**Why and for whom**
- Schools and hobby clubs want a robot that shows feedback control on a bench.
- Our kit maker will sell them a two-wheel self-balancing robot kit, steered from a phone over Bluetooth.

**What it must do**
- Balance with a 0.3 kg load on top, the load's centre up to 30 mm above the surface.
- Right itself from a 15 degree lean, forwards or backwards.
- Travel at 0.3 m/s or more, and turn on the spot.
- Have no more than 2 degrees of free play at a wheel, so that it stands quietly.
- Clear 5 mm above the floor, for flat cables and tile joints.

**Size and mass**
- Fit a storage slot 225 mm wide, 90 mm deep and 145 mm high.
- Weigh 1 kg at most with its cells, without load.

**What it must fit**
- The schools' UNO R3 controllers: 68.6 x 53.3 mm, 2.54 mm headers, outer rows 48.26 mm apart. The USB socket stays reachable.
- Two protected 18650 cells, 18.4 x 67 mm, 7.4 V together, removable with a screwdriver.
- A computer on the USB socket must neither drive the wheels nor be fed from the cells.

**Use and surroundings**
- Dry rooms, hard floors.
- It will fall over whenever power stops, and it will be set down hard.
- Pupils build it with hand tools. Anything that needs soldering or a press arrives ready made.
- One lesson opens a drive to show how it works, and closes it again.

**Numbers**
- 5,000 kits a year.
- Works cost of 90 euros at most, cells included, tooling spread over three years.
- Processes and suppliers are open.

# The design

**What a 15 degree lean asks of the wheels**

I start with the lean, because it sizes the drives. I expect a robot of about 830 g with its centre some 24 mm above the axle; both are estimates until one is weighed. At 15 degrees that gives 0.83 x 9.81 x 0.024 x sin 15 = 0.05 N m. The load's centre may lie 123 mm above the axle and adds 0.3 x 9.81 x 0.123 x sin 15 = 0.09 N m. Together that is 0.144 N m, or 0.072 N m a wheel.

Stepper motors would need no encoders, but a common 42 mm one weighs about 280 g. Two would take the robot past 1 kg before their brackets. I choose a brushed motor of the 520 class, a 12 V type run on 7.4 V. It stalls at 12 mN m and turns at 6,000 rpm unloaded.

The ratio is a choice between torque and speed. At 30:1 and 78 % efficiency each wheel has 0.28 N m at stall, 0.10 N m rated and 200 rpm unloaded. At 20:1 the pair's rated torque drops to 0.13 N m, below the 0.144 wanted. At 50:1 and nearly empty cells, 6.4 V, the loaded robot reaches just 0.30 m/s, with nothing left to drive under a falling body. At 30:1 the same case gives 0.43 m/s on 68 mm wheels: 0.62 m/s unloaded, less 30 % for 0.072 of the 0.24 N m at stall.

A 22-pole disc on the rotor gives 11 x 4 x 30 = 1,320 counts a wheel turn, or 0.16 mm of floor.

**A gearbox that pupils can open**

A sealed bought gearmotor would be simplest, but the lesson has to open it. I therefore draw a gearbox closed by screws, with the common 37 mm mounting face: six M3 holes on a 31 mm circle and a 6 mm shaft 7 mm off centre.

Four spur stages of module 0.5, 10:25, 12:24, 12:24 and 12:36, make 30:1. The last mesh carries 0.28 / 0.009 = 31 N on at least 2.5 mm of common width. With a form factor of 0.3 that is 83 MPa, low for sintered steel, which breaks above about 200. Eight wheels a robot are 40,000 a year from three press tools, so sintering suits them. The pinions are hobbed: brass on the motor, case-hardened steel where they turn on fixed 3 mm axles.

The two end plates carry long, slender axle bosses. Milled from solid, the front plate would need a blank over 19 mm thick, most of it turned to chips. The cost aim decides for zinc die-casting, with the seats drilled and reamed afterwards in one set-up, to a position of 0.02 mm. All three axles must enter the front plate at once with 0.03 mm of clearance. Brass spacers hold the plates apart, so the thin rolled sleeve only keeps the grease in.

The wheel is overhung. Half of robot and load is 5.5 N, and for hard setting-down I allow ten times that, 55 N. At the shaft's clip groove, 5 mm thick and 22.3 mm from the wheel's middle, the stress is 55 x 22.3 / 12.3 = 100 MPa, or about 300 with the groove's notch, which 42CrMo4 takes if quenched and tempered (yield 900).

**Two drives in one line**

From mounting face to magnet disc a drive is 55.8 mm long, so I put the faces 116 mm apart. The cable plugs reach 1.1 mm past the robot's middle. I turn the drives end for end, so that one plug lies in front and the other behind, and the parts stay the same left and right.

Each drive hangs under the base on a bent bracket of 1.9 mm steel, made in a progressive die. At its upper gearbox screws the leg sees 55 x 27.6 / 20 = 76 MPa, where DC01 yields from 140. The leg's lower end is round, 20 mm about the gearbox centre. Its lowest point is thus 27 mm from the axle and stays 7 mm off the floor at every lean.

The wheels are moulded ABS rims with natural-rubber tyres over foam rings. I estimate that the stretched beads hold 0.6 N m, twice the stall torque; this needs a test. A brass coupler with a 12 mm hexagon joins rim and shaft.

**Decks, posts and what lies between**

A moulded body would hide what the lesson shows and need a large mould. I stack three flat decks on posts instead. All share an outline of 125 x 81 mm, which covers the drives over their screw heads (124.6 mm) and the USB socket. Their hole patterns differ, so laser cutting saves three punching tools. For the top deck, 1.52 mm of aluminium is ample: the load at ten times its weight, 29 N in mid-span, gives 28 MPa, and 5052-H32 yields at about 190.

A hook-and-loop strap, 20 x 340 mm, ties the load down. It runs from front to rear, the way the robot falls, and round the whole deck: 3.2 mm are free above the cells, and the strap takes 1.5. Round a load 60 mm high and as deep as the deck it needs 290 mm, which leaves 50 mm to close it. The corner posts keep it from slipping off the ends.

The posts are brass hexagon, 4.7 mm across flats. A 5.5 mm hexagon could come within 0.02 mm of the controller's edge beside the shield posts; this one leaves 0.49 mm at any angle.

The controller plugs in under a shield board on 23 mm posts, with 10 mm below it for cable slack. Driver, inertial sensor and radio plug in on top. Long posts of 45 mm leave 20.4 mm above the shield, where the battery plug needs 14.6. The cells lie on the middle deck, under the top one. That costs four screws at each change of cells, but leaves the top free for the load.

**Power from the cells and from USB**

A motor stalls at 1.4 A on 7.4 V, and a reversal at full speed would draw about twice that. The motor plugs carry 2 A, so each 4 A driver bridge chops at 1.8 A. The small slide switch carries just 0.3 A and therefore works a transistor in the battery line, behind a 3 A resettable fuse. There are two 5 V rails, one for encoders and driver, one for controller, sensor and radio. They aren't joined, so USB feeds the logic alone. The controller parts itself from USB only while its battery input is over 6.6 V. Fed straight from the cells, through a diode that takes 0.4 V, it would fail to do so below 7.0 V. A step-up module on the shield therefore makes 9 V from anything over 3 V. That leaves 8.6 V behind the diode until the cells' own protection cuts them off, at about 5 V for the pair. The transistor, fuse, diodes and the drives' 5 V regulator aren't in the model yet.

Six cores from each motor rise through a 30 mm hole in the base, run back under the controller and come up through a notch in the shield's rear edge. The battery leads drop through the middle deck. All cables stay behind the deck edges, because in a fall the base deck's edge meets the floor first, at about 75 degrees.

**Building and opening it**

Drives arrive assembled, with encoders soldered on. Pupils screw the posts to the base, hang the drives, fit couplers and wheels, then add the boards, the battery deck, the cells and the top deck, with the strap already round it. To open a drive they remove its wheel, coupler and bracket, then a spring clip and three M2 screws. The front plate comes off and the gears lift from their axles.

**Against the brief**

- Load: torque met, 0.144 N m against 0.20 rated for the pair. From a plain top deck the load could drop onto a pupil when the robot falls over, so the strap ties it down; its hold in a fall is to be tested. Recovery from 15 degrees also depends on the control program and is to be tested.
- Speed: met, 0.43 m/s on nearly empty cells against 0.3. Separate drives let it turn on the spot.
- Free play: not shown, and to be tested. The teeth account for about 0.95 degrees at the wheel; bearing clearances add up to about 1.1, which could pass the 2 allowed, and the rim's hexagon socket about 2.5 degrees more if the wheel screw works loose. The socket must become a push fit, and the gear bores closer unless a full sum stays under 2.
- Floor clearance: met, 7 mm against 5, though a door sill will stop it.
- Size: met, 201 x 84 x 131 mm over tyres and strap in a slot of 225 x 90 x 145, with the strap's spare length rolled flat on the empty deck.
- Mass: met by estimate, 830 g against 1 kg.
- Controller and cells: met, with header rows 48.26 mm apart and 71 mm for a 67 mm cell and its spring. Bluetooth: met for Android phones only; for iPhones a Low Energy module must replace the HC-06.
- USB: the socket is open to the front, 1 mm behind the deck edge, but the shield lies 0.1 mm above it, so thick plugs are to be tested, and the shield notched if they jam. It can't drive the wheels, met. Keeping the cells from feeding the computer: met, as the controller's battery input stays at 8.6 V, over the 6.6 V it needs to part itself from USB, however empty the cells are.
- Falls and hard setting-down: the stresses above are low, but leave out the posts' 2.3 mm stud necks and above all the base deck, which bends between the drives. These have to be worked out, then both cases tested. Header pins alone hold the controller, which needs screws if a fall loosens it, and there is no brake.
- Dry rooms: met; nothing is sealed.
- Hand assembly and an openable drive: met.
- Volume: the processes suit 5,000 kits a year.
- Cost: not costed; the 90 euros must be checked against quotes before release. Cast plates, sintered gears, laser-cut decks and identical drives serve it.

design.py (build123d, millimetres) builds the pieces and their assembly, and ends with product, the parts list, where each made piece names the folder of its shop programs. Its other words: bodies: what moves as one, the first standing still; joins: how the copies of a body hold; joints: a tree, each at 0 in the pose drawn; couples: gears, screws, belts and cables; rolls: how it runs on the floor; cables: drawn only; order: each copy with the way it comes from, and how far; show: about six seconds of the product at work; along: threaded on before the wire is fixed; carries: the load of its use; yearly: how many are made in a year; spec: the ratings, loads, sizes and flows of such a product; drives: what moves each axis; tools: tool points with their payload; balances: it walks, flies, swims or balances; tolerances: datums, sizes and fits that matter, by piece. Part 1 of 3:

FILE: design.py
"""Two-wheel self-balancing robot kit: three decks on brass posts over two 30:1 encoder gearmotors."""

from math import acos, atan2, cos, degrees, dist, pi, radians, sin, tan

from build123d import *


# Threads
PITCH = {2: 0.4, 2.5: 0.45, 3: 0.5, 4: 0.7}
CLEAR = {2: 2.4, 2.5: 2.9, 3: 3.4, 4: 4.5}
PAN_HEAD = {2: (4, 1.6), 2.5: (5, 2.1), 3: (5.6, 2.4), 4: (8, 3.1)}
DRILL_POINT = 118
LEAD_IN = 0.3  # chamfer of seats, bores and pins that are pressed or slid together
REAM_STOCK, REAM_ROOM = 0.3, 0.5  # a seat is drilled this much smaller and deeper than it is reamed

# Decks and posts
SHEET = 1.52  # 0.060 inch
DECK_L, DECK_W, DECK_R = 125, 81, 4
POST_X, POST_Y = 117, 73
SHIELD_POST_X = 53
BASE_HOLE_D = 30
LEAD_HOLE_D, LEAD_HOLE_X = 20, 74
POST_AF, POST_CHAMFER = 4.7, 0.35
LONG_POST, SHORT_POST = 45, 23
POST_STUD, POST_THREAD, POST_DRILL = 6, 7.5, 9.5
RELIEF_W = 1.1  # at the root of a stud
STRAP_W, STRAP_T, STRAP_LAYERS = 20, 1.5, 3  # layers on top of the empty deck

# Motor bracket
BRACKET_W, BRACKET_DROP = 40, 27
BRACKET_T, BRACKET_BEND_R = 1.9, 2  # 14 gauge
BRACKET_REACH, BRACKET_CORNER_R = 36, 3
BOLT_X, BOLT_Y, BOLT_INSET = 24, 30, 6.5
BOSS_HOLE_D = 12.4

# Wheel; z runs outward from its middle plane
TYRE_D, TYRE_W, TRACK = 68, 27, 173
TREAD_DEPTH, TREAD_CROWN, SHOULDER_W, TREAD_REPEATS, SIPE_W = 1, 0.8, 5.5, 24, 0.9
CENTRE_BLOCK = [(-6.1, 4.4), (-4.4, 6.1), (-3.3, 3.6), (0.9, 3.6), (1.7, 0.5), (-5.1, 0.5)]  # across, along the tread
CENTRE_SIPE = [(-4.9, 4.3), (-4.2, 2), (0.3, 2)]
SHOULDER_BLOCK = [(-14, 5), (-8.1, 5), (-6.6, -1.1), (-8, -2.7), (-14, -2.7)]
SHOULDER_SIPE = [(-11.6, 3.4), (-9.2, 3.4), (-8.2, -0.6), (-8.7, -1.2), (-11.6, -1.2)]
SHOULDER_NOTCH = [(-15, 1.1), (-10.2, 1.1)]
SIDE_RING_D, SIDE_RING_W = 59, 0.6
SEAM_W, SEAM_H = 0.4, 0.15  # the fine rib round the middle of the tread
TYRE_WALL, BEAD_STRETCH = 2, 2  # the stretched beads hold about 0.6 N m
INSERT_D, INSERT_W = 63, 18
LIP_D, LIP_T, LIP_FACE = 53, 1.4, 1.2
BARREL_BORE, BARREL_WALL, BARREL_DRAFT = 46, 1.5, 0.75
BARREL_D = BARREL_BORE + 2 * BARREL_WALL
SPOKES, SPOKE_W, SPOKE_DRAFT, SPOKE_KNEE_R, SPOKE_EDGE_R, SPOKE_TURN = 12, 2.8, 1.5, 4, 0.5, 7
SPOKE_TOP = [(8, 0.2), (20, 5.5), (23.4, 11)]  # radius, z
SPOKE_UNDER = [(8, -5), (23.4, 2)]
HUB_D, HUB_IN, HUB_OUT = 17, -6, 1
HUB_FLOOR, HUB_SEAT, HUB_RECESS_D = -2.5, -0.5, 8.8
LUG_D, LUG_CIRCLE, LUG_DEPTH = 1.8, 12.8, 0.8
SOCKET_PLAY = 0.15

# Coupler: 12 mm wheel hexagon, 6 mm bore
COUPLER_L, COUPLER_D, COUPLER_AF, COUPLER_HEX_L = 18, 11, 12, 5
KNURL_TEETH, KNURL_DEPTH = 28, 0.2
COUPLER_BORE_L, SET_SCREW_AT, COUPLER_CHAMFER = 13, 4.5, 0.4

# Gearbox; z runs outward from its mounting face, y points up
FACE_X = 58
GEARBOX_D, GEARBOX_L = 37, 24
MOUNT_CIRCLE, SHAFT_OFFSET = 31, 7  # face of a 37 mm gearmotor: six M3
SLEEVE_T, SLEEVE_SEAM, FLANGE_T = 0.46, 0.15, 1
SLEEVE_PLAY, SLEEVE_END_PLAY = 0.1, 0.3
BOSS_D, BOSS_H = 12, 6
FRONT_T, FRONT_WEB, FRONT_POCKET_D, REAR_T = 5, 2.5, 25, 3.5
CAST_DRAFT, CAST_R, CORE_STOCK = 2, 0.4, 0.6
SPACER_AF, SPACER_CIRCLE, SPACER_ANGLES = 4, 30, (30, 150, 270)
SPACER_STUD, SPACER_THREAD, SPACER_DRILL = 4.7, 5.5, 7
SPACER_BOSS_D, SPACER_SEAT = 4.8, 5
SPACER_L = GEARBOX_L - FRONT_T - SPACER_SEAT
HEAD_ROOM, HEAD_SINK = 0.4, 0.1  # counterbores
AXLE_D, AXLE_L = 3, 20
AXLE_BOSS_D, SLIM_BOSS_D, AXLE_BOSS_DRAFT = 4.6, 4.2, 1.5  # the slim one passes the first gear; with its draft, each clears the teeth beside it by 0.25
AXLE_FLOOR, AXLE_END_ROOM, REAR_BUSH_FLOOR = 1.6, 0.5, 1  # where the reamed seats end
AXLE_PRESS = 0.01  # light, for the thin zinc bosses; the blind seats of both plates shut the axle in
AXLE_PRESS_D, AXLE_SLIP_D, GEAR_BORE = AXLE_D - AXLE_PRESS, AXLE_D + 0.03, AXLE_D + 0.05  # a pinion closes 0.01 under its gear
SEAT_POSITION = 0.02  # zone of the seats in each plate, so that all three axles enter the front plate at once
FRONT_BUSH, REAR_BUSH = (6, 9, 12), (3, 5, 4)  # stock sintered bushes: bore, outside, length
BUSH_FLANGE_D, BUSH_FLANGE_T = 12, 1  # of the front bush
PRESS, RUN = 0.03, 0.04
GEAR_END_PLAY, SHAFT_END_PLAY = 0.3, 0.2  # the shaft has its play at each end of the front bush
SHAFT_D, SHAFT_L, SHAFT_FLAT, FLAT_L = 6, 21, 5.5, 12
SEAT_D, NECK_D, SHAFT_CHAMFER = 5, 4.6, 0.3
CLIP_GROOVE_D, CLIP_D, CLIP_T, CLIP_GROOVE_W = 5, 11, 0.7, 0.75  # DIN 6799

# Gear train, 10:25, 12:24, 12:24 and 12:36, which is 30:1; teeth and axles are greased for life
MODULE, PRESSURE_ANGLE, TOOTH_THINNING = 0.5, 20, 0.04
MOTOR_TEETH, FIRST_TEETH, FIRST_SHIFT = 10, 25, 0.4
PINION_TEETH, MIDDLE_TEETH, OUTPUT_TEETH, SHIFT = 12, 24, 36, 0.3
WHEEL_B, PINION_B, GEAR_PAD = 3, 3.5, 0.5  # face widths
SECOND_AXLE = (0, -6)
SPIGOT_CHAMFER = 0.3

# Motor of the 520 class; z runs outward from the can's face
CAN_D, CAN_L, CAN_BAND = 33, 19.5, 4.5
CAP_D, CAP_L = 32, 3
CAN_CUTOUT_W, CAN_CUTOUT_L, CAN_KEY = 19, 1.5, 2.2
CAN_WALL, CAN_FACE_T = 0.8, 1
PILOT_D, PILOT_H = 7, 2.5
MOTOR_CIRCLE, MOTOR_SCREW_ANGLES, MOTOR_THREAD_L = 19, (130, 310), 2.8
ROTOR_SHAFT_D, MOTOR_BUSH_D, MOTOR_BUSH_L = 2, 5, 2.5
THRUST_D, THRUST_PLAY = 4, 0.1  # the rotor's thrust sleeve, behind the can's bush
CORE_D, CORE_L, CORE_Z, AIR_GAP = 23.6, 8, -10, 0.4
COMMUTATOR_D, COMMUTATOR_L, COMMUTATOR_Z = 5.5, 4, -21
BRUSH_L, BRUSH_W, BRUSH_Z = 3, 2, -19.6
TAB_Y, TAB_W, TAB_T, TAB_HOLE_D = 11.5, 2, 0.5, 2.3

# Encoder
PCB_T = 1.6
ENCODER_D, ENCODER_GAP, ENCODER_SOCKET_X = 33, 3, 12.5
ENCODER_BORE = 4
DISC_D, DISC_T, DISC_GAP = 14, 3, 1.7
PH_PITCH, PH_WAYS, PH_L, PH_W, PH_H, PH_MATED, PH_HOLE = 2, 6, 13.9, 4.5, 6, 8, 0.75  # JST PH
PH_WALL, PH_FLOOR, PH_PIN = 0.5, 1.5, 0.5

# Controller, UNO R3; y runs back from its front edge
UNO_W, UNO_L, UNO_SIDE_L, UNO_FRONT = 53.34, 68.6, 66, -33.3
GRID, PIN, PIN_HOLE, SOCKET_H = 2.54, 0.64, 1, 8.5  # 0.1 inch headers
PIN_MATING, PIN_TAIL = 6, 3
UNO_ROW_X = 24.13
UNO_ROWS = [(-UNO_ROW_X, 30.226, 10), (-UNO_ROW_X, 54.61, 8), (UNO_ROW_X, 36.83, 8), (UNO_ROW_X, 57.15, 6)]  # x, y, ways
UNO_HOLES = [(24.13, 13.97), (-24.13, 15.24), (19.05, 66.04), (-8.89, 66.04)]
USB_X, USB_W, USB_L, USB_H, USB_PROUD = -11.4, 12, 16.2, 10.9, 6.2  # USB type B
JACK_X, JACK_W, JACK_L, JACK_H, JACK_PROUD = 19, 9, 14, 10.9, 1.8  # 5.5 x 2.1 barrel

# Shield
SHIELD_W, SHIELD_L, SHIELD_R, SHIELD_HOLE = 62, 81, 4.5, 3.2
TERMINAL_AT, TERMINAL_PITCH, TERMINAL_HOLE = (-25.3, -21.8), 5.08, 1.4
TERMINAL_W, TERMINAL_L, TERMINAL_H, TERMINAL_BACK = 12, 12, 8, 2
TERMINAL_LIP, TERMINAL_LIP_T, TERMINAL_GROOVES = 0.5, 1.2, [(0, 1), (-1.7, 0.5)]  # grooves: x, width
PLUG_L, PLUG_H, PLUG_ENTRY_Z = 8.2, 14.6, 4.5
SWITCH_W, SWITCH_L, SWITCH_H, SWITCH_TRAVEL, SWITCH_FRAME_T = 4, 8.6, 5, 2, 0.4
SWITCH_PITCH, SWITCH_HOLE, KNOB = 2, 0.9, 2
RADIO_SWITCH_AT, RADIO_KNOB_L = (-20.8, -32), 2
SWITCH_AT, KNOB_L = (-28, 6), 5  # the power switch's knob stands 4 out from the shield's left edge, free for a finger
CAPACITORS_AT, CAPACITOR_D, CAPACITOR_H = [(-9.5, -10), (16, -10)], 8, 10.2
REGULATOR_AT, COIL_AT = (0, -29), (11.5, -26.5)
STEP_UP_AT, STEP_UP_W, STEP_UP_L = (25, -23), 10, 16
RADIO_AT, RADIO_W, RADIO_L, RADIO_PIN_RISE, RADIO_PIN_REACH = (3.5, -11), 15.5, 34, 2, 5.5
DRIVER_AT, DRIVER_W, DRIVER_L, DRIVER_ROWS = (-14.4, 5.1), 15.8, 20.8, 12.7
SENSOR_AT, SENSOR_W, SENSOR_L = (-20.8, 26.3), 15.6, 20.5  # GY-521, chip up: its VCC pin is the rearmost
MOTOR_SOCKETS_AT = [(0.6, 31.5), (15.6, 31.5)]  # left, right
NOTCH_X, NOTCH_W, NOTCH_DEPTH, NOTCH_R = 8.1, 28, 4, 1  # keeps the motor cables inside the decks in a fall

# Battery holder
HOLDER_W, HOLDER_L, HOLDER_H, HOLDER_R = 41, 76, 19, 4
HOLDER_WALL, HOLDER_DIP_Z, HOLDER_DIP_L = 1.4, 14.5, 20
HOLDER_SLOT_W, HOLDER_NOTCH_W, HOLDER_NOTCH_H = 2, 5.6, 3.4
HOLDER_RIB_W, HOLDER_RIB_H, HOLDER_BOLT_Y, HOLDER_BARB = 8, 2, 56, 0.6
CELL_D, CELL_L, CELL_X = 18.4, 67, 19.6  # 18650 with its protection circuit
EYELET_D, EYELET_BORE, EYELET_HEAD_D, EYELET_RECESS_D, EYELET_RECESS = 2.6, 1.8, 5, 7.4, 0.4
EYELET_HEAD_T, STRIP_T, STRIP_W, SPRING_WIRE = 0.8, 0.3, 5, 0.7
LEAD_D, LEAD_X, LEAD_BEND_R = 1.5, 0.8, 4.5
TAG_END = (3, 3.6)
CORE_WIRE_D = 1.1

# Heights
AXLE_Z = TYRE_D / 2
GEARBOX_Z = AXLE_Z - SHAFT_OFFSET
BASE_Z = GEARBOX_Z + BRACKET_DROP
MIDDLE_Z = BASE_Z + SHEET + LONG_POST
TOP_Z = MIDDLE_Z + SHEET + SHORT_POST
SHIELD_Z = BASE_Z + SHEET + SHORT_POST
SHIELD_TOP = SHIELD_Z + PCB_T
UNO_TOP = SHIELD_Z - GRID - SOCKET_H
MODULE_Z = SHIELD_TOP + SOCKET_H + GRID
HOLDER_Z = MIDDLE_Z + SHEET
CELL_Z = HOLDER_WALL + CELL_D / 2
CONTACT_Y = HOLDER_L / 2 - HOLDER_WALL - STRIP_T - EYELET_HEAD_T
SPRING_L = 2 * CONTACT_Y - CELL_L

# Places along a drive, from the gearbox face
WHEEL_Z = TRACK / 2 - FACE_X
COUPLER_Z = WHEEL_Z + HUB_FLOOR - COUPLER_L
SHAFT_SHOULDER_Z = BOSS_H - FRONT_BUSH[2] - SHAFT_END_PLAY
GEAR_Z = [-GEARBOX_L + REAR_T + GEAR_PAD + k * PINION_B for k in range(3)] + [SHAFT_SHOULDER_Z - WHEEL_B]
ENCODER_Z = -GEARBOX_L - CAN_L - CAP_L - ENCODER_GAP
DISC_Z = ENCODER_Z - PCB_T - DISC_GAP - DISC_T

UP = (Align.CENTER, Align.CENTER, Align.MIN)
DOWN = (Align.CENTER, Align.CENTER, Align.MAX)


def polar(radius, angle):
    return radius * cos(radians(angle)), radius * sin(radians(angle))


def bearing(a, b):
    return degrees(atan2(b[1] - a[1], b[0] - a[0]))


def corners(x, y):
    return [(i * x / 2, j * y / 2) for i in (-1, 1) for j in (-1, 1)]


def row(ways, pitch):
    return [(k - (ways - 1) / 2) * pitch for k in range(ways)]


def axle_between(a, teeth_a, b, teeth_b):
    """The axle that meshes with those at a and b, left of the line from a to b; teeth are each stage's sum."""
    to_a, to_b, span = MODULE * teeth_a / 2, MODULE * teeth_b / 2, dist(a, b)
    x, y = polar(to_a, bearing(a, b) + degrees(acos((to_a**2 + span**2 - to_b**2) / (2 * to_a * span))))
    return a[0] + x, a[1] + y


def meshing_turn(centre, teeth, mate_centre, mate_teeth, mate_turn):
    """The turn that puts a gear's teeth into its mate's gaps."""
    line = bearing(mate_centre, centre)
    return line + 180 - (0.5 - (line - mate_turn) * mate_teeth / 360) % 1 * 360 / teeth


OUTPUT_AT = (0, SHAFT_OFFSET)
AXLES = [axle_between(SECOND_AXLE, PINION_TEETH + MIDDLE_TEETH, (0, 0), MOTOR_TEETH + FIRST_TEETH), SECOND_AXLE,
         axle_between(OUTPUT_AT, PINION_TEETH + OUTPUT_TEETH, SECOND_AXLE, PINION_TEETH + MIDDLE_TEETH)]
THIRD_TURN = meshing_turn(AXLES[2], PINION_TEETH, OUTPUT_AT, OUTPUT_TEETH, 0)
SECOND_TURN = meshing_turn(AXLES[1], PINION_TEETH, AXLES[2], MIDDLE_TEETH, THIRD_TURN)
FIRST_TURN = meshing_turn(AXLES[0], PINION_TEETH, AXLES[1], MIDDLE_TEETH, SECOND_TURN)
MOTOR_TURN = meshing_turn((0, 0), MOTOR_TEETH, AXLES[0], FIRST_TEETH, FIRST_TURN)

CORNER_POSTS = corners(POST_X, POST_Y)
SHIELD_POSTS = corners(SHIELD_POST_X, POST_Y)
FLANGE_HOLES = [(y, -BOLT_INSET - BOLT_X / 2 + x) for x, y in corners(BOLT_X, BOLT_Y)]  # gearbox x, z
BRACKET_BOLTS = [(side * (FACE_X + z), side * x) for side in (-1, 1) for x, z in FLANGE_HOLES]
HOLDER_BOLTS = [(0, y) for y in row(2, HOLDER_BOLT_Y)]
LEAD_HOLES = [(x, 0) for x in row(2, LEAD_HOLE_X)]
MOUNT_HOLES = [polar(MOUNT_CIRCLE / 2, 60 * k) for k in range(6)]
SPACERS = [polar(SPACER_CIRCLE / 2, a) for a in SPACER_ANGLES]
MOTOR_SCREWS = [polar(MOTOR_CIRCLE / 2, a) for a in MOTOR_SCREW_ANGLES]
HEADER_ROWS = [(x, UNO_FRONT + y, ways) for x, y, ways in UNO_ROWS]
DRIVER_SOCKETS = [(DRIVER_AT[0] + x, DRIVER_AT[1]) for x in row(2, DRIVER_ROWS)]

# Through pins of the boards
UNO_PINS = [(x, y + k) for x, y, ways in HEADER_ROWS for k in row(ways, GRID)]
DRIVER_HOLES = [(x, y) for x in row(2, DRIVER_ROWS) for y in row(8, GRID)]
DRIVER_PINS = [(DRIVER_AT[0] + x, DRIVER_AT[1] + y) for x, y in DRIVER_HOLES]
SENSOR_PINS = [(SENSOR_AT[0], SENSOR_AT[1] - k) for k in row(8, GRID)]  # VCC, GND, SCL, SDA, XDA, XCL, AD0, INT
RADIO_PINS = [(RADIO_AT[0] + k, RADIO_AT[1]) for k in row(4, GRID)]
MOTOR_PINS = [[(x + side * k, y) for k in row(PH_WAYS, PH_PITCH)] for side, (x, y) in zip((1, -1), MOTOR_SOCKETS_AT)]
TERMINAL_PINS = [(TERMINAL_AT[0], TERMINAL_AT[1] + k) for k in row(2, TERMINAL_PITCH)]
SWITCH_PINS, RADIO_SWITCH_PINS = ([(x, y + k) for k in row(3, SWITCH_PITCH)] for x, y in (SWITCH_AT, RADIO_SWITCH_AT))
ENCODER_PINS = [(ENCODER_SOCKET_X, k) for k in row(PH_WAYS, PH_PITCH)]
TABS = [(0, y) for y in row(2, 2 * TAB_Y)]


# ---------------------------------------------------------------- sketches and cutters

def half_section(points):
    """A closed (radius, z) outline, to be revolved about Z."""
    with BuildSketch(Plane.XZ) as sketch:
        with BuildLine():
            Polyline(points, close=True)
        make_face()
    return sketch.sketch


def hexagon(across_flats, z=0):
    with BuildSketch(Plane.XY.offset(z)) as sketch:
        RegularPolygon(across_flats / 2, 6, major_radius=False)
    return sketch.sketch


def circle_at(at, d, z):
    with BuildSketch(Plane.XY.offset(z)) as sketch:
        with Locations(at):
            Circle(d / 2)
    return sketch.sketch


def point_length(d):
    return d / 2 / tan(radians(DRILL_POINT / 2))


def blind_thread(d, thread, drilled):
    """A tapped blind hole, going down from z = 0."""
    core = d - PITCH[d]
    with BuildPart() as cutter:
        revolve(half_section([(0, 0), (d / 2, 0), (d / 2, -thread), (core / 2, -thread), (core / 2, -drilled),
                              (0, -drilled - point_length(core))]), Axis.Z)
    return cutter.part


def seat_drill(d):
    return round(d - REAM_STOCK, 1)


def seat(d, depth, beyond=0):
    """A reamed hole with a lead-in, going down from z = 0. The drilled hole may go on beyond it, which leaves a step."""
    with BuildPart() as cutter:
        revolve(half_section([(0, 0), (d / 2 + LEAD_IN, 0), (d / 2, -LEAD_IN), (d / 2, -depth), (0, -depth)]), Axis.Z)
        if beyond:
            Cylinder(seat_drill(d) / 2, depth + beyond, align=DOWN)
    return cutter.part


def gear_outline(teeth, shift, z=0):
    """Involute spur teeth, one of them on +x."""
    alpha, pitch_r = radians(PRESSURE_ANGLE), MODULE * teeth / 2
    base_r, tip_r, root_r = pitch_r * cos(alpha), pitch_r + MODULE * (1 + shift), pitch_r - MODULE * (1.25 - shift)
    thickness = MODULE * (pi / 2 + 2 * shift * tan(alpha)) - TOOTH_THINNING

    def half_angle(r):
        roll = acos(min(base_r / r, 1))
        return degrees(thickness / (2 * pitch_r) + tan(alpha) - alpha - tan(roll) + roll)

    start_r = max(base_r, root_r)
    flank = (start_r, (start_r + tip_r) / 2, tip_r)
    with BuildSketch(Plane.XY.offset(z)) as sketch:
        with BuildLine():
            for k in range(teeth):
                at, step = 360 * k / teeth, 360 / teeth
                for side in (-1, 1):
                    ThreePointArc(*[polar(r, at + side * half_angle(r)) for r in flank])
                    if root_r < base_r:
                        Line(polar(root_r, at + side * half_angle(base_r)), polar(base_r, at + side * half_angle(base_r)))
                ThreePointArc(*[polar(tip_r, at + side * half_angle(tip_r)) for side in (-1, 0, 1)])
                ThreePointArc(*[polar(root_r, at + a) for a in (half_angle(root_r), step / 2, step - half_angle(root_r))])
        make_face()
    return sketch.sketch


def groove(points, width):
    """A square-ended strip along a polyline."""
    ways = [bearing(a, b) for a, b in zip(points, points[1:])]
    turns = list(zip([ways[0], *ways], [*ways, ways[-1]]))
    steps = [polar(width / 2 / cos(radians(b - a) / 2), (a + b) / 2 + 90) for a, b in turns]
    left = [(x + dx, y + dy) for (x, y), (dx, dy) in zip(points, steps)]
    right = [(x - dx, y - dy) for (x, y), (dx, dy) in zip(points, steps)]
    return right + left[::-1]


# ---------------------------------------------------------------- frame

def deck(holes):
    with BuildPart() as part:
        with BuildSketch():
            RectangleRounded(DECK_L, DECK_W, DECK_R)
        extrude(amount=SHEET)
        for d, places in holes:
            with Locations(*places):
                Hole(d / 2)
    return part.part


TOP_HOLES = [(CLEAR[3], CORNER_POSTS)]
MIDDLE_HOLES = [(CLEAR[3], CORNER_POSTS + HOLDER_BOLTS), (LEAD_HOLE_D, LEAD_HOLES)]
BASE_HOLES = [(CLEAR[3], CORNER_POSTS + SHIELD_POSTS + BRACKET_BOLTS), (BASE_HOLE_D, [(0, 0)])]


def make_base_deck():
    return deck(BASE_HOLES)


def make_middle_deck():
    return deck(MIDDLE_HOLES)


def make_top_deck():
    return deck(TOP_HOLES)


def relief_d(d):
    return round(d - 1.4 * PITCH[d], 1)


def pillar(across_flats, length, tapped, stud=None):
    """A hexagon pillar from z = 0 to length. tapped: (d, thread, drilled) at the top, and below too unless a stud (d, length) is there."""
    flat_r, corner_r = across_flats / 2, across_flats / 2 + 2 * POST_CHAMFER
    with BuildPart() as part:
        extrude(hexagon(across_flats), length)
        revolve(half_section([(0, 0), (flat_r - 0.1, 0), (corner_r, corner_r - flat_r + 0.1), (corner_r, length - corner_r + flat_r - 0.1),
                              (flat_r - 0.1, length), (0, length)]), Axis.Z, mode=Mode.INTERSECT)
        with Locations((0, 0, length)):
            add(blind_thread(*tapped), mode=Mode.SUBTRACT)
        if stud:
            d, reach = stud
            revolve(half_section([(0, 0), (relief_d(d) / 2, 0), (relief_d(d) / 2, -RELIEF_W), (d / 2, -RELIEF_W), (d / 2, POST_CHAMFER - reach),
                                  (d / 2 - POST_CHAMFER, -reach), (0, -reach)]), Axis.Z)
        else:
            add(blind_thread(*tapped), rotation=(180, 0, 0), mode=Mode.SUBTRACT)
    return part.part


POST_TAPPED = (3, POST_THREAD, POST_DRILL)
SPACER_TAPPED = (2, SPACER_THREAD, SPACER_DRILL)


def make_long_post():
    return pillar(POST_AF, LONG_POST, POST_TAPPED)


def make_shield_post():
    return pillar(POST_AF, SHORT_POST, POST_TAPPED)


def make_upper_post():
    return pillar(POST_AF, SHORT_POST, POST_TAPPED, stud=(3, POST_STUD))


def make_motor_bracket():
    """The leg lies on the gearbox face; the flange reaches in over the gearbox."""
    bend_y = BRACKET_DROP - BRACKET_T - BRACKET_BEND_R
    with BuildPart() as part:
        with BuildSketch(Plane.YZ) as section:
            Polygon((-BRACKET_W / 2, 0), (BRACKET_DROP - BRACKET_T, 0), (BRACKET_DROP - BRACKET_T, -BRACKET_REACH), (BRACKET_DROP, -BRACKET_REACH),
                    (BRACKET_DROP, BRACKET_T), (-BRACKET_W / 2, BRACKET_T), align=None)
            fillet(section.vertices().sort_by_distance((BRACKET_DROP, BRACKET_T, 0))[0], BRACKET_BEND_R + BRACKET_T)
            fillet(section.vertices().sort_by_distance((BRACKET_DROP - BRACKET_T, 0, 0))[0], BRACKET_BEND_R)
        extrude(amount=BRACKET_W / 2, both=True)
        fillet(part.edges().filter_by(Axis.Y).group_by(Axis.Z)[0], BRACKET_CORNER_R)
        with BuildSketch():
            with Locations((0, -bend_y / 2)):
                Rectangle(2 * BRACKET_W, bend_y)
            Circle(BRACKET_W / 2, mode=Mode.SUBTRACT)
        extrude(amount=BRACKET_T, mode=Mode.SUBTRACT)
        with Locations(*MOUNT_HOLES):
            Hole(CLEAR[3] / 2)
        with Locations(OUTPUT_AT):
            Hole(BOSS_HOLE_D / 2)
        with BuildSketch(Plane.XZ.offset(-BRACKET_DROP)):
            with Locations(*FLANGE_HOLES):
                Circle(3 / 2)  # M3, which keeps the bolts captive; their nuts carry the load
        extrude(amount=BRACKET_T, mode=Mode.SUBTRACT)
    return part.part


# ---------------------------------------------------------------- wheel

def barrel_bore_r(z):
    return BARREL_BORE / 2 + abs(z - SPOKE_UNDER[-1][1]) * tan(radians(BARREL_DRAFT))


def make_rim():
    half, lip_r, seat_r, hub_r = TYRE_W / 2, LIP_D / 2, BARREL_D / 2, HUB_D / 2
    mouth = SPOKE_TOP[-1][1]
    lip = [(seat_r, half - LIP_T - 0.2), (lip_r, half - LIP_T), (lip_r, half - 0.3), (lip_r - 0.3, half), (lip_r - LIP_FACE, half),
           (lip_r - LIP_FACE - 0.3, half - 0.5), (seat_r - 0.5, half - 0.8), (barrel_bore_r(mouth), mouth + 0.3)]
    inner_lip = [(r, -z) for r, z in lip[:-1]] + [(barrel_bore_r(-mouth), -mouth - 0.3)]
    with BuildPart() as spoke:
        with BuildSketch(Plane.XY.offset(SPOKE_UNDER[0][1])):
            Rectangle(LIP_D / 2, SPOKE_W, align=(Align.MIN, Align.CENTER))
        extrude(amount=half - SPOKE_UNDER[0][1], taper=SPOKE_DRAFT)
        with BuildSketch(Plane.XZ) as dish:
            Polygon(*SPOKE_UNDER, *SPOKE_TOP[::-1], align=None)
            fillet(dish.vertices().sort_by_distance((*SPOKE_TOP[1], 0))[0], SPOKE_KNEE_R)
        extrude(amount=SPOKE_W, both=True, mode=Mode.INTERSECT)
        crest = [face for face in spoke.faces() if face.normal_at().Z > 0.3]
        fillet([edge for face in crest for edge in face.edges() if abs(edge.center().Y) > SPOKE_W / 4], SPOKE_EDGE_R)
    with BuildPart() as part:
        revolve(half_section(lip + [(BARREL_BORE / 2, SPOKE_UNDER[-1][1])] + inner_lip[::-1]), Axis.Z)
        revolve(half_section([(CLEAR[4] / 2, HUB_IN), (hub_r - 0.1, HUB_IN), (hub_r, SPOKE_UNDER[0][1] + 0.3), (hub_r - 0.1, HUB_OUT - 0.4), (hub_r - 0.5, HUB_OUT),
                              (HUB_RECESS_D / 2 + 0.3, HUB_OUT), (HUB_RECESS_D / 2, HUB_SEAT), (CLEAR[4] / 2, HUB_SEAT)]), Axis.Z)
        with PolarLocations(0, SPOKES, start_angle=SPOKE_TURN):
            add(spoke.part)
        extrude(hexagon(COUPLER_AF + SOCKET_PLAY, HUB_FLOOR), HUB_IN - HUB_FLOOR, taper=-0.5, mode=Mode.SUBTRACT)
        chamfer(part.faces().sort_by(Axis.Z).filter_by_position(Axis.Z, HUB_IN - 0.01, HUB_IN + 0.01)[0].inner_wires()[0].edges(), LEAD_IN)
        with BuildSketch(Plane.XY.offset(HUB_OUT)):
            with PolarLocations(LUG_CIRCLE / 2, SPOKES // 2, start_angle=SPOKE_TURN + 180 / SPOKES):
                Circle(LUG_D / 2)
        extrude(amount=-LUG_DEPTH, mode=Mode.SUBTRACT)
    return part.part


def make_tyre():
    half, top_r, lip_r = TYRE_W / 2, TYRE_D / 2 - SEAM_H, LIP_D / 2 + 0.1
    floor_r, bead_r, inner_r = TYRE_D / 2 - TREAD_DEPTH, (BARREL_D - BEAD_STRETCH) / 2, INSERT_D / 2
    shoulder_r, shoulder_z, bead_z, crown_z = floor_r - TREAD_CROWN, half - 0.8, half - LIP_T, half - SHOULDER_W
    with BuildPart() as tread:
        with BuildSketch(Plane((inner_r - 1, 0, 0), x_dir=(0, 0, 1), z_dir=(1, 0, 0))):
            for turn in (0, 180):
                for block in (CENTRE_BLOCK, SHOULDER_BLOCK):
                    Polygon(*block[::-1], align=None, rotation=turn)
                for sipe in (CENTRE_SIPE, SHOULDER_SIPE, SHOULDER_NOTCH):
                    Polygon(*groove(sipe, SIPE_W), align=None, rotation=turn, mode=Mode.SUBTRACT)
        extrude(amount=top_r - inner_r + 2)
        with BuildSketch(Plane.XZ):
            with BuildLine():
                Line((top_r, -crown_z), (top_r, crown_z))
                ends = [TangentArc((top_r, side * crown_z), (top_r - TREAD_CROWN, side * shoulder_z), tangent=(0, side)) @ 1 for side in (-1, 1)]
                Polyline(ends[1], (inner_r + 0.1, half - 0.2), (inner_r + 0.1, 0.2 - half), ends[0])
            make_face()
            with Locations((top_r, 0)):
                Rectangle(2 * SEAM_H, SEAM_W)
        revolve(axis=Axis.Z, mode=Mode.INTERSECT)
    with BuildPart() as part:
        with BuildSketch(Plane.XZ):
            with BuildLine():
                Polyline((shoulder_r, -half + 0.1), (floor_r, -crown_z), (floor_r, crown_z), (shoulder_r, half - 0.1))
                for side in (-1, 1):
                    wall = ThreePointArc((shoulder_r, side * (half - 0.1)), (lip_r + 2.5, side * (half + 0.3)), (lip_r, side * (half - 0.1)))
                    Polyline(wall @ 1, *[(r, side * z) for r, z in ((lip_r, bead_z), (BARREL_D / 2, bead_z - 0.2), (bead_r, bead_z - 0.5),
                                                                    (bead_r, INSERT_W / 2), (lip_r + 0.3, INSERT_W / 2),
                                                                    (lip_r + TYRE_WALL, half - TYRE_WALL), (inner_r - 1, half - TYRE_WALL), (inner_r, INSERT_W / 2))])
                Line((inner_r, -INSERT_W / 2), (inner_r, INSERT_W / 2))
            make_face()
            with Locations(*[(SIDE_RING_D / 2, side * (half + 0.3)) for side in (-1, 1)]):
                Rectangle(SIDE_RING_W, SIDE_RING_W, mode=Mode.SUBTRACT)
            with Locations((floor_r, 0)):
                Rectangle(2 * SEAM_H, SEAM_W)
        revolve(axis=Axis.Z)
        with PolarLocations(0, TREAD_REPEATS):
            add(tread.part)
    return part.part


def make_tyre_insert():
    with BuildPart() as part:
        Cylinder(INSERT_D / 2, INSERT_W)
        Hole(BARREL_D / 2)
    return part.part


def make_coupler():
    round_r, hex_z, corner_r = COUPLER_D / 2, COUPLER_L - COUPLER_HEX_L, COUPLER_AF / 2 + 1
    with BuildPart() as part:
        revolve(half_section([(SHAFT_D / 2 + COUPLER_CHAMFER, 0), (round_r - COUPLER_CHAMFER, 0), (round_r, COUPLER_CHAMFER), (round_r, hex_z), (corner_r, hex_z),
                              (corner_r, COUPLER_L - 1.1), (corner_r - 1.1, COUPLER_L), (2, COUPLER_L), (2, COUPLER_BORE_L),
                              (SHAFT_D / 2, COUPLER_BORE_L), (SHAFT_D / 2, COUPLER_CHAMFER)]), Axis.Z)
        extrude(hexagon(COUPLER_AF), COUPLER_L, mode=Mode.INTERSECT)
        with BuildSketch():
            with PolarLocations(round_r, KNURL_TEETH, start_angle=180 / KNURL_TEETH):
                Polygon((-KNURL_DEPTH, 0), (KNURL_DEPTH, -2 * KNURL_DEPTH), (KNURL_DEPTH, 2 * KNURL_DEPTH), align=None)
        extrude(amount=hex_z - 1, mode=Mode.SUBTRACT)
        with Locations(Plane.YZ.shift_origin((0, 0, SET_SCREW_AT))):
            Hole(3 / 2)  # M3 through both walls
    return part.part


# ---------------------------------------------------------------- gearbox

def spigot_r(depth):
    """Radius of a plate's spigot, that far into the sleeve."""
    return GEARBOX_D / 2 - SLEEVE_T - SLEEVE_PLAY / 2 - depth * tan(radians(CAST_DRAFT / 2))


def boss_root_r(tip_d, height):
    return tip_d / 2 + height * tan(radians(AXLE_BOSS_DRAFT))


def counterbore(d):
    """Diameter and depth that sink a pan head."""
    return PAN_HEAD[d][0] + HEAD_ROOM, PAN_HEAD[d][1] + HEAD_SINK


def bottomed(floor, d, press=PRESS):
    """Where the chamfered end of a pin or bush stops on the step of its seat, which is d across."""
    return floor - LEAD_IN + (d + press - seat_drill(d)) / 2


REAR_BOSS_Z = [z + GEARBOX_L for z in GEAR_Z[:3]]
FRONT_BOSS_Z = [z + WHEEL_B + PINION_B + GEAR_END_PLAY for z in GEAR_Z[:3]]
AXLE_HOLE_Z = bottomed(AXLE_FLOOR, AXLE_PRESS_D, AXLE_PRESS) + AXLE_L + AXLE_END_ROOM - GEARBOX_L


def front_casting():
    rim_r, lean = GEARBOX_D / 2, tan(radians(CAST_DRAFT))
    with BuildPart() as part:
        revolve(half_section([(0, 0), (rim_r, 0), (rim_r, -FLANGE_T), (spigot_r(0), -FLANGE_T), (spigot_r(FRONT_T - FLANGE_T), 0.4 - FRONT_T),
                              (spigot_r(FRONT_T - FLANGE_T) - 0.4, -FRONT_T), (0, -FRONT_T)]), Axis.Z)
        with BuildSketch(Plane.XY.offset(-FRONT_T)) as pocket:
            Circle(FRONT_POCKET_D / 2)
            with Locations(OUTPUT_AT):
                Circle(BOSS_D / 2 + 0.5, mode=Mode.SUBTRACT)
            fillet(pocket.vertices().filter_by(lambda v: abs(v.X) < BOSS_D / 2 and v.Y > SHAFT_OFFSET), 1.2)
        extrude(amount=FRONT_T - FRONT_WEB, taper=2 * CAST_DRAFT, mode=Mode.SUBTRACT)
        with Locations(OUTPUT_AT):
            Cone(BOSS_D / 2, BOSS_D / 2 - BOSS_H * lean / 2, BOSS_H, align=UP)
        for at, tip in zip(AXLES, FRONT_BOSS_Z):
            with Locations((*at, tip)):
                Cone(AXLE_BOSS_D / 2, boss_root_r(AXLE_BOSS_D, -FRONT_WEB - tip), -FRONT_WEB - tip, align=UP)
        for at in SPACERS:
            extrude(circle_at(at, counterbore(2)[0], 0), -counterbore(2)[1], taper=CAST_DRAFT, mode=Mode.SUBTRACT)
        fillet(part.faces().filter_by(Plane.XY).filter_by_position(Axis.Z, -FRONT_WEB - 0.01, -FRONT_WEB + 0.01).edges(), CAST_R)
        extrude(circle_at(OUTPUT_AT, FRONT_BUSH[1] - CORE_STOCK, -FRONT_T), FRONT_T + BOSS_H, taper=CAST_DRAFT, mode=Mode.SUBTRACT)
    return part.part


def make_front_plate():
    with BuildPart() as part:
        add(front_casting())
        with Locations((*OUTPUT_AT, -FRONT_T)):
            add(seat(FRONT_BUSH[1], FRONT_T + BOSS_H), rotation=(180, 0, 0), mode=Mode.SUBTRACT)
        with Locations(*MOUNT_HOLES):
            Hole(3 / 2)  # M3
        with Locations(*SPACERS):
            Hole(CLEAR[2] / 2)
        for at, tip in zip(AXLES, FRONT_BOSS_Z):
            with Locations((*at, tip)):
                add(seat(AXLE_SLIP_D, AXLE_HOLE_Z - tip, REAM_ROOM), rotation=(180, 0, 0), mode=Mode.SUBTRACT)
    return part.part


def rear_casting():
    """z = 0 is the face that the motor bears on."""
    rim_r, lean = GEARBOX_D / 2, tan(radians(CAST_DRAFT))
    with BuildPart() as part:
        revolve(half_section([(0, 0), (rim_r, 0), (rim_r, FLANGE_T), (spigot_r(0), FLANGE_T), (spigot_r(REAR_T - FLANGE_T), REAR_T - 0.4),
                              (spigot_r(REAR_T - FLANGE_T) - 0.4, REAR_T), (0, REAR_T)]), Axis.Z)
        for at, top, d in zip(AXLES, REAR_BOSS_Z, (AXLE_BOSS_D, SLIM_BOSS_D, AXLE_BOSS_D)):
            with Locations((*at, REAR_T)):
                Cone(boss_root_r(d, top - REAR_T), d / 2, top - REAR_T, align=UP)
        fillet([edge for wire in part.faces().filter_by(Plane.XY).sort_by(SortBy.AREA)[-2].inner_wires() for edge in wire.edges()], CAST_R)
        with Locations(*[(*at, REAR_T) for at in SPACERS]):
            Cone(SPACER_BOSS_D / 2 + (SPACER_SEAT - REAR_T) * lean, SPACER_BOSS_D / 2, SPACER_SEAT - REAR_T, align=UP)
        for at in MOTOR_SCREWS:
            extrude(circle_at(at, counterbore(2.5)[0], REAR_T), -counterbore(2.5)[1], taper=CAST_DRAFT, mode=Mode.SUBTRACT)
        for at, d in (((0, 0), PILOT_D - CORE_STOCK), (OUTPUT_AT, REAR_BUSH[1] - 2 * CORE_STOCK)):
            extrude(circle_at(at, d, REAR_T + CAST_R), -REAR_T - CAST_R, taper=CAST_DRAFT, mode=Mode.SUBTRACT)
    return part.part


def make_rear_plate():
    with BuildPart() as part:
        add(rear_casting())
        add(seat(PILOT_D, REAR_T + CAST_R), rotation=(180, 0, 0), mode=Mode.SUBTRACT)
        with Locations((*OUTPUT_AT, REAR_T)):
            add(seat(REAR_BUSH[1], REAR_T - REAR_BUSH_FLOOR, REAR_BUSH_FLOOR), mode=Mode.SUBTRACT)
        for at, top in zip(AXLES, REAR_BOSS_Z):
            with Locations((*at, top)):
                add(seat(AXLE_PRESS_D, top - AXLE_FLOOR, REAM_ROOM), mode=Mode.SUBTRACT)
        with Locations(*SPACERS):
            Hole(2.5 / 2)  # M2.5
        with Locations(*MOTOR_SCREWS):
            Hole(CLEAR[2.5] / 2)
    return part.part


def make_gearbox_spacer():
    return pillar(SPACER_AF, SPACER_L, SPACER_TAPPED, stud=(2.5, SPACER_STUD))


SLEEVE_L = GEARBOX_L - 2 * FLANGE_T - SLEEVE_END_PLAY


def make_sleeve():
    with BuildPart() as part:
        with BuildSketch():
            Circle(GEARBOX_D / 2)
            Circle(GEARBOX_D / 2 - SLEEVE_T, mode=Mode.SUBTRACT)
            Rectangle(GEARBOX_D, SLEEVE_SEAM, align=(Align.MIN, Align.CENTER), mode=Mode.SUBTRACT)
        extrude(amount=SLEEVE_L)
    return part.part


def make_motor_pinion():
    """It is pressed on until the flat ram meets the end of the motor's shaft."""
    with BuildPart() as part:
        extrude(gear_outline(MOTOR_TEETH, FIRST_SHIFT), WHEEL_B)
        add(seat(ROTOR_SHAFT_D, WHEEL_B), rotation=(180, 0, 0), mode=Mode.SUBTRACT)
    return part.part


def make_gear_pinion():
    """A gear is pressed on the knurled spigot, and the pair turns on a fixed axle."""
    spigot = (SEAT_D + PRESS) / 2
    with BuildPart() as part:
        revolve(half_section([(0, 0), (spigot - SPIGOT_CHAMFER, 0), (spigot, SPIGOT_CHAMFER), (spigot, WHEEL_B), (0, WHEEL_B)]), Axis.Z)
        extrude(gear_outline(PINION_TEETH, SHIFT, WHEEL_B), PINION_B)
        add(seat(GEAR_BORE, WHEEL_B + PINION_B), rotation=(180, 0, 0), mode=Mode.SUBTRACT)
    return part.part


def gear(teeth, shift, width, bore):
    with BuildPart() as part:
        extrude(gear_outline(teeth, -shift), width)
        Hole(bore / 2)
        chamfer(part.edges().filter_by(GeomType.CIRCLE).sort_by(SortBy.LENGTH)[-2:], LEAD_IN)
    return part.part


FIRST_GEAR = (FIRST_TEETH, FIRST_SHIFT, WHEEL_B, SEAT_D)
MIDDLE_GEAR = (MIDDLE_TEETH, SHIFT, WHEEL_B, SEAT_D)
OUTPUT_GEAR = (OUTPUT_TEETH, SHIFT, WHEEL_B, SEAT_D)


def make_first_gear():
    return gear(*FIRST_GEAR)


def make_middle_gear():
    return gear(*MIDDLE_GEAR)


def make_output_gear():
    return gear(*OUTPUT_GEAR)


SHAFT_END_Z = -GEARBOX_L + 1.3
SHAFT_NECK_Z = SHAFT_END_Z + REAR_BUSH[2]
CLIP_Z = BOSS_H + SHAFT_END_PLAY


def make_output_shaft():
    """The output gear is pressed on the knurled seat, against the shoulder. Gear and clip locate the shaft on the front bush."""
    journal_r, tail_r, seat_r = (SHAFT_D - RUN) / 2, (REAR_BUSH[0] - RUN) / 2, (SEAT_D + PRESS) / 2
    with BuildPart() as part:
        revolve(half_section([(0, SHAFT_END_Z), (tail_r - SHAFT_CHAMFER, SHAFT_END_Z), (tail_r, SHAFT_END_Z + SHAFT_CHAMFER), (tail_r, SHAFT_NECK_Z),
                              (NECK_D / 2, SHAFT_NECK_Z), (NECK_D / 2, GEAR_Z[3] - 0.5), (seat_r, GEAR_Z[3]), (seat_r, SHAFT_SHOULDER_Z),
                              (journal_r, SHAFT_SHOULDER_Z), (journal_r, SHAFT_L - SHAFT_CHAMFER), (journal_r - SHAFT_CHAMFER, SHAFT_L), (0, SHAFT_L)]), Axis.Z)
        with BuildSketch(Plane.XY.offset(CLIP_Z)):
            Circle(SHAFT_D)
            Circle(CLIP_GROOVE_D / 2, mode=Mode.SUBTRACT)
        extrude(amount=CLIP_GROOVE_W, mode=Mode.SUBTRACT)
        with Locations((SHAFT_FLAT - SHAFT_D / 2, 0, SHAFT_L)):
            Box(SHAFT_D, SHAFT_D, FLAT_L, align=(Align.MIN, Align.CENTER, Align.MAX), mode=Mode.SUBTRACT)
    return part.part


# ---------------------------------------------------------------- boards

def make_shield():
    with BuildPart() as part:
        with BuildSketch():
            RectangleRounded(SHIELD_W, SHIELD_L, SHIELD_R)
            with Locations((NOTCH_X, SHIELD_L / 2)):
                RectangleRounded(NOTCH_W, 2 * NOTCH_DEPTH, NOTCH_R, mode=Mode.SUBTRACT)
        extrude(amount=PCB_T)
        for d, places in ((SHIELD_HOLE, SHIELD_POSTS), (PIN_HOLE, UNO_PINS + DRIVER_PINS + SENSOR_PINS + RADIO_PINS),
                          (PH_HOLE, MOTOR_PINS[0] + MOTOR_PINS[1]), (TERMINAL_HOLE, TERMINAL_PINS), (SWITCH_HOLE, SWITCH_PINS + RADIO_SWITCH_PINS)):
            with Locations(*places):
                Hole(d / 2)
    return part.part


def make_driver_module():
    with BuildPart() as part:
        Box(DRIVER_W, DRIVER_L, PCB_T, align=UP)
        with Locations(*DRIVER_HOLES):
            Hole(PIN_HOLE / 2)
    return part.part


def make_encoder_board():
    with BuildPart() as part:
        Cylinder(ENCODER_D / 2, PCB_T, align=UP)
        Hole(ENCODER_BORE / 2)
        with Locations(*TABS):
            Hole(TAB_HOLE_D / 2)
        with Locations(*ENCODER_PINS):
            Hole(PH_HOLE / 2)
    return part.part


# ---------------------------------------------------------------- bought: motor

CAN_BORE = CAN_D - 2 * CAN_WALL
CAP_Z = -CAN_L - CAP_L


def make_motor_can():
    with BuildPart() as part:
        Cylinder(CAN_D / 2, CAN_L - CAN_BAND, align=DOWN)
        fillet(part.edges().sort_by(Axis.Z)[-1], 0.8)
        extrude(circle_at((0, 0), CAN_D - 0.2, CAN_BAND - CAN_L), -CAN_BAND)
        extrude(circle_at((0, 0), CAN_BORE, -CAN_FACE_T), -CAN_L, mode=Mode.SUBTRACT)
        Cylinder((PILOT_D - RUN) / 2, PILOT_H, align=UP)
        Hole(MOTOR_BUSH_D / 2)
        with Locations(*MOTOR_SCREWS):
            Cylinder(2, MOTOR_THREAD_L, align=DOWN)
            Hole(2.5 / 2)  # M2.5
        with Locations((0, 0, -CAN_L)):
            Box(CAN_CUTOUT_W, CAN_D, CAN_CUTOUT_L, align=UP, mode=Mode.SUBTRACT)
        with Locations((CAN_D / 2, 0, -CAN_L)):
            Box(4, CAN_KEY, CAN_KEY, align=UP, mode=Mode.SUBTRACT)
    return part.part


def make_motor_end_cap():
    with BuildPart() as part:
        extrude(circle_at((0, 0), CAP_D, CAP_Z), CAP_L)
        extrude(circle_at((0, 0), CAN_BORE, -CAN_L), CAN_KEY)
        with BuildSketch(Plane.XY.offset(-CAN_L)):
            Circle(CAN_D / 2 - 0.2)
            Rectangle(CAN_CUTOUT_W, CAN_D, mode=Mode.INTERSECT)
        extrude(amount=CAN_CUTOUT_L)
        extrude(circle_at((0, 0), CAN_BORE - 3, CAP_Z + 1.2), CAN_L, mode=Mode.SUBTRACT)
        extrude(circle_at((0, 0), MOTOR_BUSH_D + 4, CAP_Z), -ENCODER_GAP)  # the encoder board rests on this boss
        Cylinder(ROTOR_SHAFT_D / 2 + 0.3, 2 * CAN_L, align=DOWN, mode=Mode.SUBTRACT)
        extrude(circle_at((0, 0), MOTOR_BUSH_D, CAP_Z + 1.2), -MOTOR_BUSH_L, mode=Mode.SUBTRACT)
        with Locations(*[(*at, CAP_Z) for at in TABS]):
            Box(TAB_W, TAB_T, CAP_L, mode=Mode.SUBTRACT)
    return part.part


def make_motor_magnet():
    with BuildPart() as part:
        with BuildSketch(Plane.XZ):
            with Locations((CAN_BORE / 2, CORE_Z)):
                Rectangle((CAN_BORE - CORE_D) / 2 - AIR_GAP, CORE_L + 4, align=(Align.MAX, Align.CENTER))
        revolve(axis=Axis.Z, revolution_arc=130)
    return part.part


def make_bush(bore, outside, length, flanged=False):
    with BuildPart() as part:
        Cylinder(outside / 2, length, align=UP)
        if flanged:
            Cylinder(BUSH_FLANGE_D / 2, BUSH_FLANGE_T, align=UP)
        Hole(bore / 2)
        chamfer(part.faces().sort_by(Axis.Z)[0].edges() + part.faces().sort_by(Axis.Z)[-1].edges(), LEAD_IN)
    return part.part


def make_motor_rotor():
    """Shaft, three-pole core and thrust sleeve. Sleeve and commutator locate it between the bushes. The shaft is knurled under the pinion and the magnet disc."""
    with BuildPart() as part:
        with BuildSketch(Plane.XY.offset(CORE_Z)):
            Circle(CORE_D / 2)
            Circle(CORE_D / 2 - 1.6, mode=Mode.SUBTRACT)
            with PolarLocations(CORE_D / 2, 3, start_angle=60):
                Rectangle(6, 2.4, mode=Mode.SUBTRACT)
            with PolarLocations(CORE_D / 4 - 0.5, 3):
                Rectangle(CORE_D / 2 - 1, 3)
            Circle(3)
        extrude(amount=CORE_L / 2, both=True)
        extrude(circle_at((0, 0), ROTOR_SHAFT_D, DISC_Z + GEARBOX_L), GEAR_Z[0] + WHEEL_B - DISC_Z)
        extrude(circle_at((0, 0), THRUST_D, CORE_Z), -THRUST_PLAY - CORE_Z)
        for z, length in ((GEAR_Z[0], WHEEL_B), (DISC_Z, DISC_T)):
            extrude(circle_at((0, 0), ROTOR_SHAFT_D + PRESS, z + GEARBOX_L), length)
        chamfer(part.faces().sort_by(Axis.Z)[0].edges() + part.faces().sort_by(Axis.Z)[-1].edges(), LEAD_IN)
    return part.part


def make_motor_winding():
    with BuildPart() as part:
        with BuildSketch(Plane.YZ.offset(3.2)):
            with Locations((0, CORE_Z)):
                RectangleRounded(8, CORE_L + 5, 2.5)
                Rectangle(3, CORE_L, mode=Mode.SUBTRACT)
        extrude(amount=6)
    return part.part


def make_commutator():
    with BuildPart() as part:
        extrude(circle_at((0, 0), COMMUTATOR_D, COMMUTATOR_Z), COMMUTATOR_L)
        with BuildSketch(Plane.XY.offset(COMMUTATOR_Z)):
            Circle(ROTOR_SHAFT_D / 2)
            with PolarLocations(COMMUTATOR_D / 2, 3):
                Rectangle(0.8, 0.3)
        extrude(amount=COMMUTATOR_L, mode=Mode.SUBTRACT)
    return part.part


def make_motor_brush():
    with BuildPart() as part:
        with Locations((0, COMMUTATOR_D / 2, BRUSH_Z)):
            Box(BRUSH_W, BRUSH_L, BRUSH_W, align=(Align.CENTER, Align.MIN, Align.CENTER))
    return part.part

def make_motor_terminal():
    """The brush's leaf, which runs on through the end cap as a solder tab."""
    back, tip, floor = COMMUTATOR_D / 2 + BRUSH_L, ENCODER_Z + GEARBOX_L - PCB_T - 1, CAP_Z + 1.2
    with BuildPart() as part:
        with BuildSketch(Plane.YZ):
            Polygon((back, BRUSH_Z + BRUSH_W / 2), (back, floor), (TAB_Y - TAB_T / 2, floor), (TAB_Y - TAB_T / 2, tip), (TAB_Y + TAB_T / 2, tip),
                    (TAB_Y + TAB_T / 2, floor + TAB_T), (back + TAB_T, floor + TAB_T), (back + TAB_T, BRUSH_Z + BRUSH_W / 2), align=None)
        extrude(amount=TAB_W / 2, both=True)
    return part.part


def make_magnet_disc():
    """It is pressed on until the flat ram meets the end of the motor's shaft."""
    with BuildPart() as part:
        Cylinder(DISC_D / 2, DISC_T, align=UP)
        Hole(ROTOR_SHAFT_D / 2)
        chamfer(part.edges().filter_by(GeomType.CIRCLE), LEAD_IN)
    return part.part


# ---------------------------------------------------------------- bought: electrics

def make_motor_socket():
    with BuildPart() as part:
        Box(PH_L, PH_W, PH_H, align=UP)
        with Locations((0, 0, PH_FLOOR)):
            Box(PH_L - 2 * PH_WALL, PH_W - 2 * PH_WALL, PH_H, align=UP, mode=Mode.SUBTRACT)
        with Locations((0, PH_W / 2, PH_FLOOR)):
            Box(PH_L - 5, 2 * PH_WALL, PH_H, align=UP, mode=Mode.SUBTRACT)  # keyway
        with GridLocations(PH_PITCH, 0, PH_WAYS, 1):
            with Locations((0, 0, -PIN_TAIL)):
                Box(PH_PIN, PH_PIN, PIN_TAIL + PH_H - 1, align=UP)
    return part.part


def make_motor_plug():
    with BuildPart() as part:
        with Locations((0, 0, PH_FLOOR)):
            Box(PH_L - 2 * PH_WALL + PRESS, PH_W - 2 * PH_WALL + PRESS, PH_MATED - PH_FLOOR, align=UP)
            Box(PH_L - 5.2, PH_W / 2, PH_H - PH_FLOOR, align=(Align.CENTER, Align.MIN, Align.MIN))  # key
        with Locations((0, 0, PH_H)):
            Box(PH_L, PH_W - 2 * PH_WALL, 0.8, align=UP)
        with GridLocations(PH_PITCH, 0, PH_WAYS, 1):
            Box(PH_PIN, PH_PIN, PH_H - 0.5, align=UP, mode=Mode.SUBTRACT)
            with Locations((0, 0, PH_MATED)):
                Box(1.4, PH_W, 1.2, align=DOWN, mode=Mode.SUBTRACT)
    return part.part


def make_pin_header(ways):
    """z = 0 is the board's underside; the long ends point down."""
    with BuildPart() as part:
        Box(ways * GRID, GRID, GRID, align=DOWN)
        with GridLocations(GRID, 0, ways, 1):
            with Locations((0, 0, PIN_TAIL)):
                Box(PIN, PIN, PIN_TAIL + GRID + PIN_MATING, align=DOWN)
    return part.part


def make_pin_socket(ways):
    with BuildPart() as part:
        Box(ways * GRID, GRID, SOCKET_H, align=UP)
        with GridLocations(GRID, GRID, ways - 1, 2):
            Box(0.4, 0.3, SOCKET_H, align=UP, mode=Mode.SUBTRACT)
        with GridLocations(GRID, 0, ways, 1):
            Box(PIN, 0.3, PIN_TAIL, align=DOWN)
            with Locations((0, 0, SOCKET_H)):
                Box(PIN - PRESS, PIN - PRESS, PIN_MATING + 0.5, align=DOWN, mode=Mode.SUBTRACT)
    return part.part


def make_controller_board():
    """z = 0 is the top face."""
    edge = UNO_W / 2
    with BuildPart() as part:
        with BuildSketch():
            Polygon((-edge, 0), (edge, 0), (edge, UNO_SIDE_L), (edge - 2.5, UNO_SIDE_L), (edge - 5, UNO_L), (15.2 - edge, UNO_L),
                    (12.7 - edge, UNO_SIDE_L), (1.5 - edge, UNO_SIDE_L), (-edge, UNO_SIDE_L - 1.5), align=None)
        extrude(amount=-PCB_T)
        with Locations(*UNO_HOLES):
            Hole(SHIELD_HOLE / 2)
        with Locations(*[(x, y + k) for x, y, ways in UNO_ROWS for k in row(ways, GRID)]):
            Hole(PIN_HOLE / 2)
    return part.part


def make_usb_socket():
    with BuildPart() as part:
        Box(USB_W, USB_L, USB_H, align=(Align.CENTER, Align.MIN, Align.MIN))
        fillet(part.edges().filter_by(Axis.Y), 0.5)
        with BuildSketch(Plane.XZ):
            Polygon((-4.3, 1.6), (4.3, 1.6), (4.3, 7.7), (2.7, 9.4), (-2.7, 9.4), (-4.3, 7.7), align=None)
            with Locations((0, USB_H / 2)):
                Rectangle(5.6, 3.2, mode=Mode.SUBTRACT)
        extrude(amount=-9, mode=Mode.SUBTRACT)
    return part.part


def make_barrel_jack():
    with BuildPart() as part:
        Box(JACK_W, 3.5, JACK_H, align=(Align.CENTER, Align.MIN, Align.MIN))
        Box(JACK_W, JACK_L, 6.4, align=(Align.CENTER, Align.MIN, Align.MIN))
        with BuildSketch(Plane.XZ):
            with Locations((0, 6.4)):
                Circle(4)
        extrude(amount=-JACK_L)
        with BuildSketch(Plane.XZ):
            with Locations((0, 6.4)):
                Circle(3.2)
                Circle(1, mode=Mode.SUBTRACT)
        extrude(amount=-9, mode=Mode.SUBTRACT)
    return part.part


def make_processor():
    """ATmega328P in its 28-pin socket"""
    with BuildPart() as part:
        Box(10, 35.5, 4, align=UP)
        Box(7, 34.8, 7.5, align=UP)
    return part.part


RESET_AT, RESET_H = (-22.5, 7.5), 2
ISP_AT, UNO_FUSE_AT, UNO_REGULATOR_AT = (-19.8, 16), (0.5, 3), (9.3, 8)


def make_controller_header():
    """The 2 x 3 programming pins of the USB bridge."""
    with BuildPart() as part:
        Box(2 * GRID, 3 * GRID, GRID, align=UP)
        with GridLocations(GRID, GRID, 2, 3):
            Box(PIN, PIN, GRID + PIN_MATING, align=UP)
    return part.part


def make_controller_fuse():
    with BuildPart() as part:
        Box(3.2, 4.5, 0.9, align=UP)
    return part.part


def make_controller_regulator():
    """SOT-223"""
    with BuildPart() as part:
        Box(6.5, 3.5, 1.7, align=UP)
        Box(3, 3.5, 0.3, align=(Align.CENTER, Align.MIN, Align.MIN))
        with GridLocations(2.3, 0, 3, 1):
            Box(0.7, 3.5, 0.3, align=(Align.CENTER, Align.MAX, Align.MIN))
    return part.part


def make_reset_switch():
    with BuildPart() as part:
        Box(6, 6, RESET_H, align=UP)
        extrude(circle_at((0, 0), 3.2, RESET_H / 2), RESET_H, mode=Mode.SUBTRACT)
    return part.part


def make_reset_button():
    with BuildPart() as part:
        extrude(circle_at((0, 0), 3.2, RESET_H / 2), 2.6)
        fillet(part.edges().sort_by(Axis.Z)[-1], 0.4)
    return part.part


def make_can_capacitor(d, height):
    r = d / 2
    with BuildPart() as part:
        with BuildSketch() as foot:
            Rectangle(d + 0.3, d + 0.3)
            chamfer(foot.vertices().group_by(Axis.Y)[0], d / 6)
        extrude(amount=0.8)
        revolve(half_section([(0, 0), (r, 0), (r, 1.6), (r - 0.4, 2), (r - 0.4, 2.4), (r, 2.8), (r, height), (0, height)]), Axis.Z)
        fillet(part.edges().sort_by(Axis.Z)[-1], 0.5)
    return part.part


def module_board(size, centre, pins, parts):
    with BuildPart() as part:
        with Locations(centre):
            Box(*size, PCB_T, align=UP)
        for at in pins:
            with Locations(at):
                Hole(PIN_HOLE / 2)
        for x, y, *body in parts:
            with Locations((x, y, PCB_T)):
                Box(*body, align=UP)
    return part.part
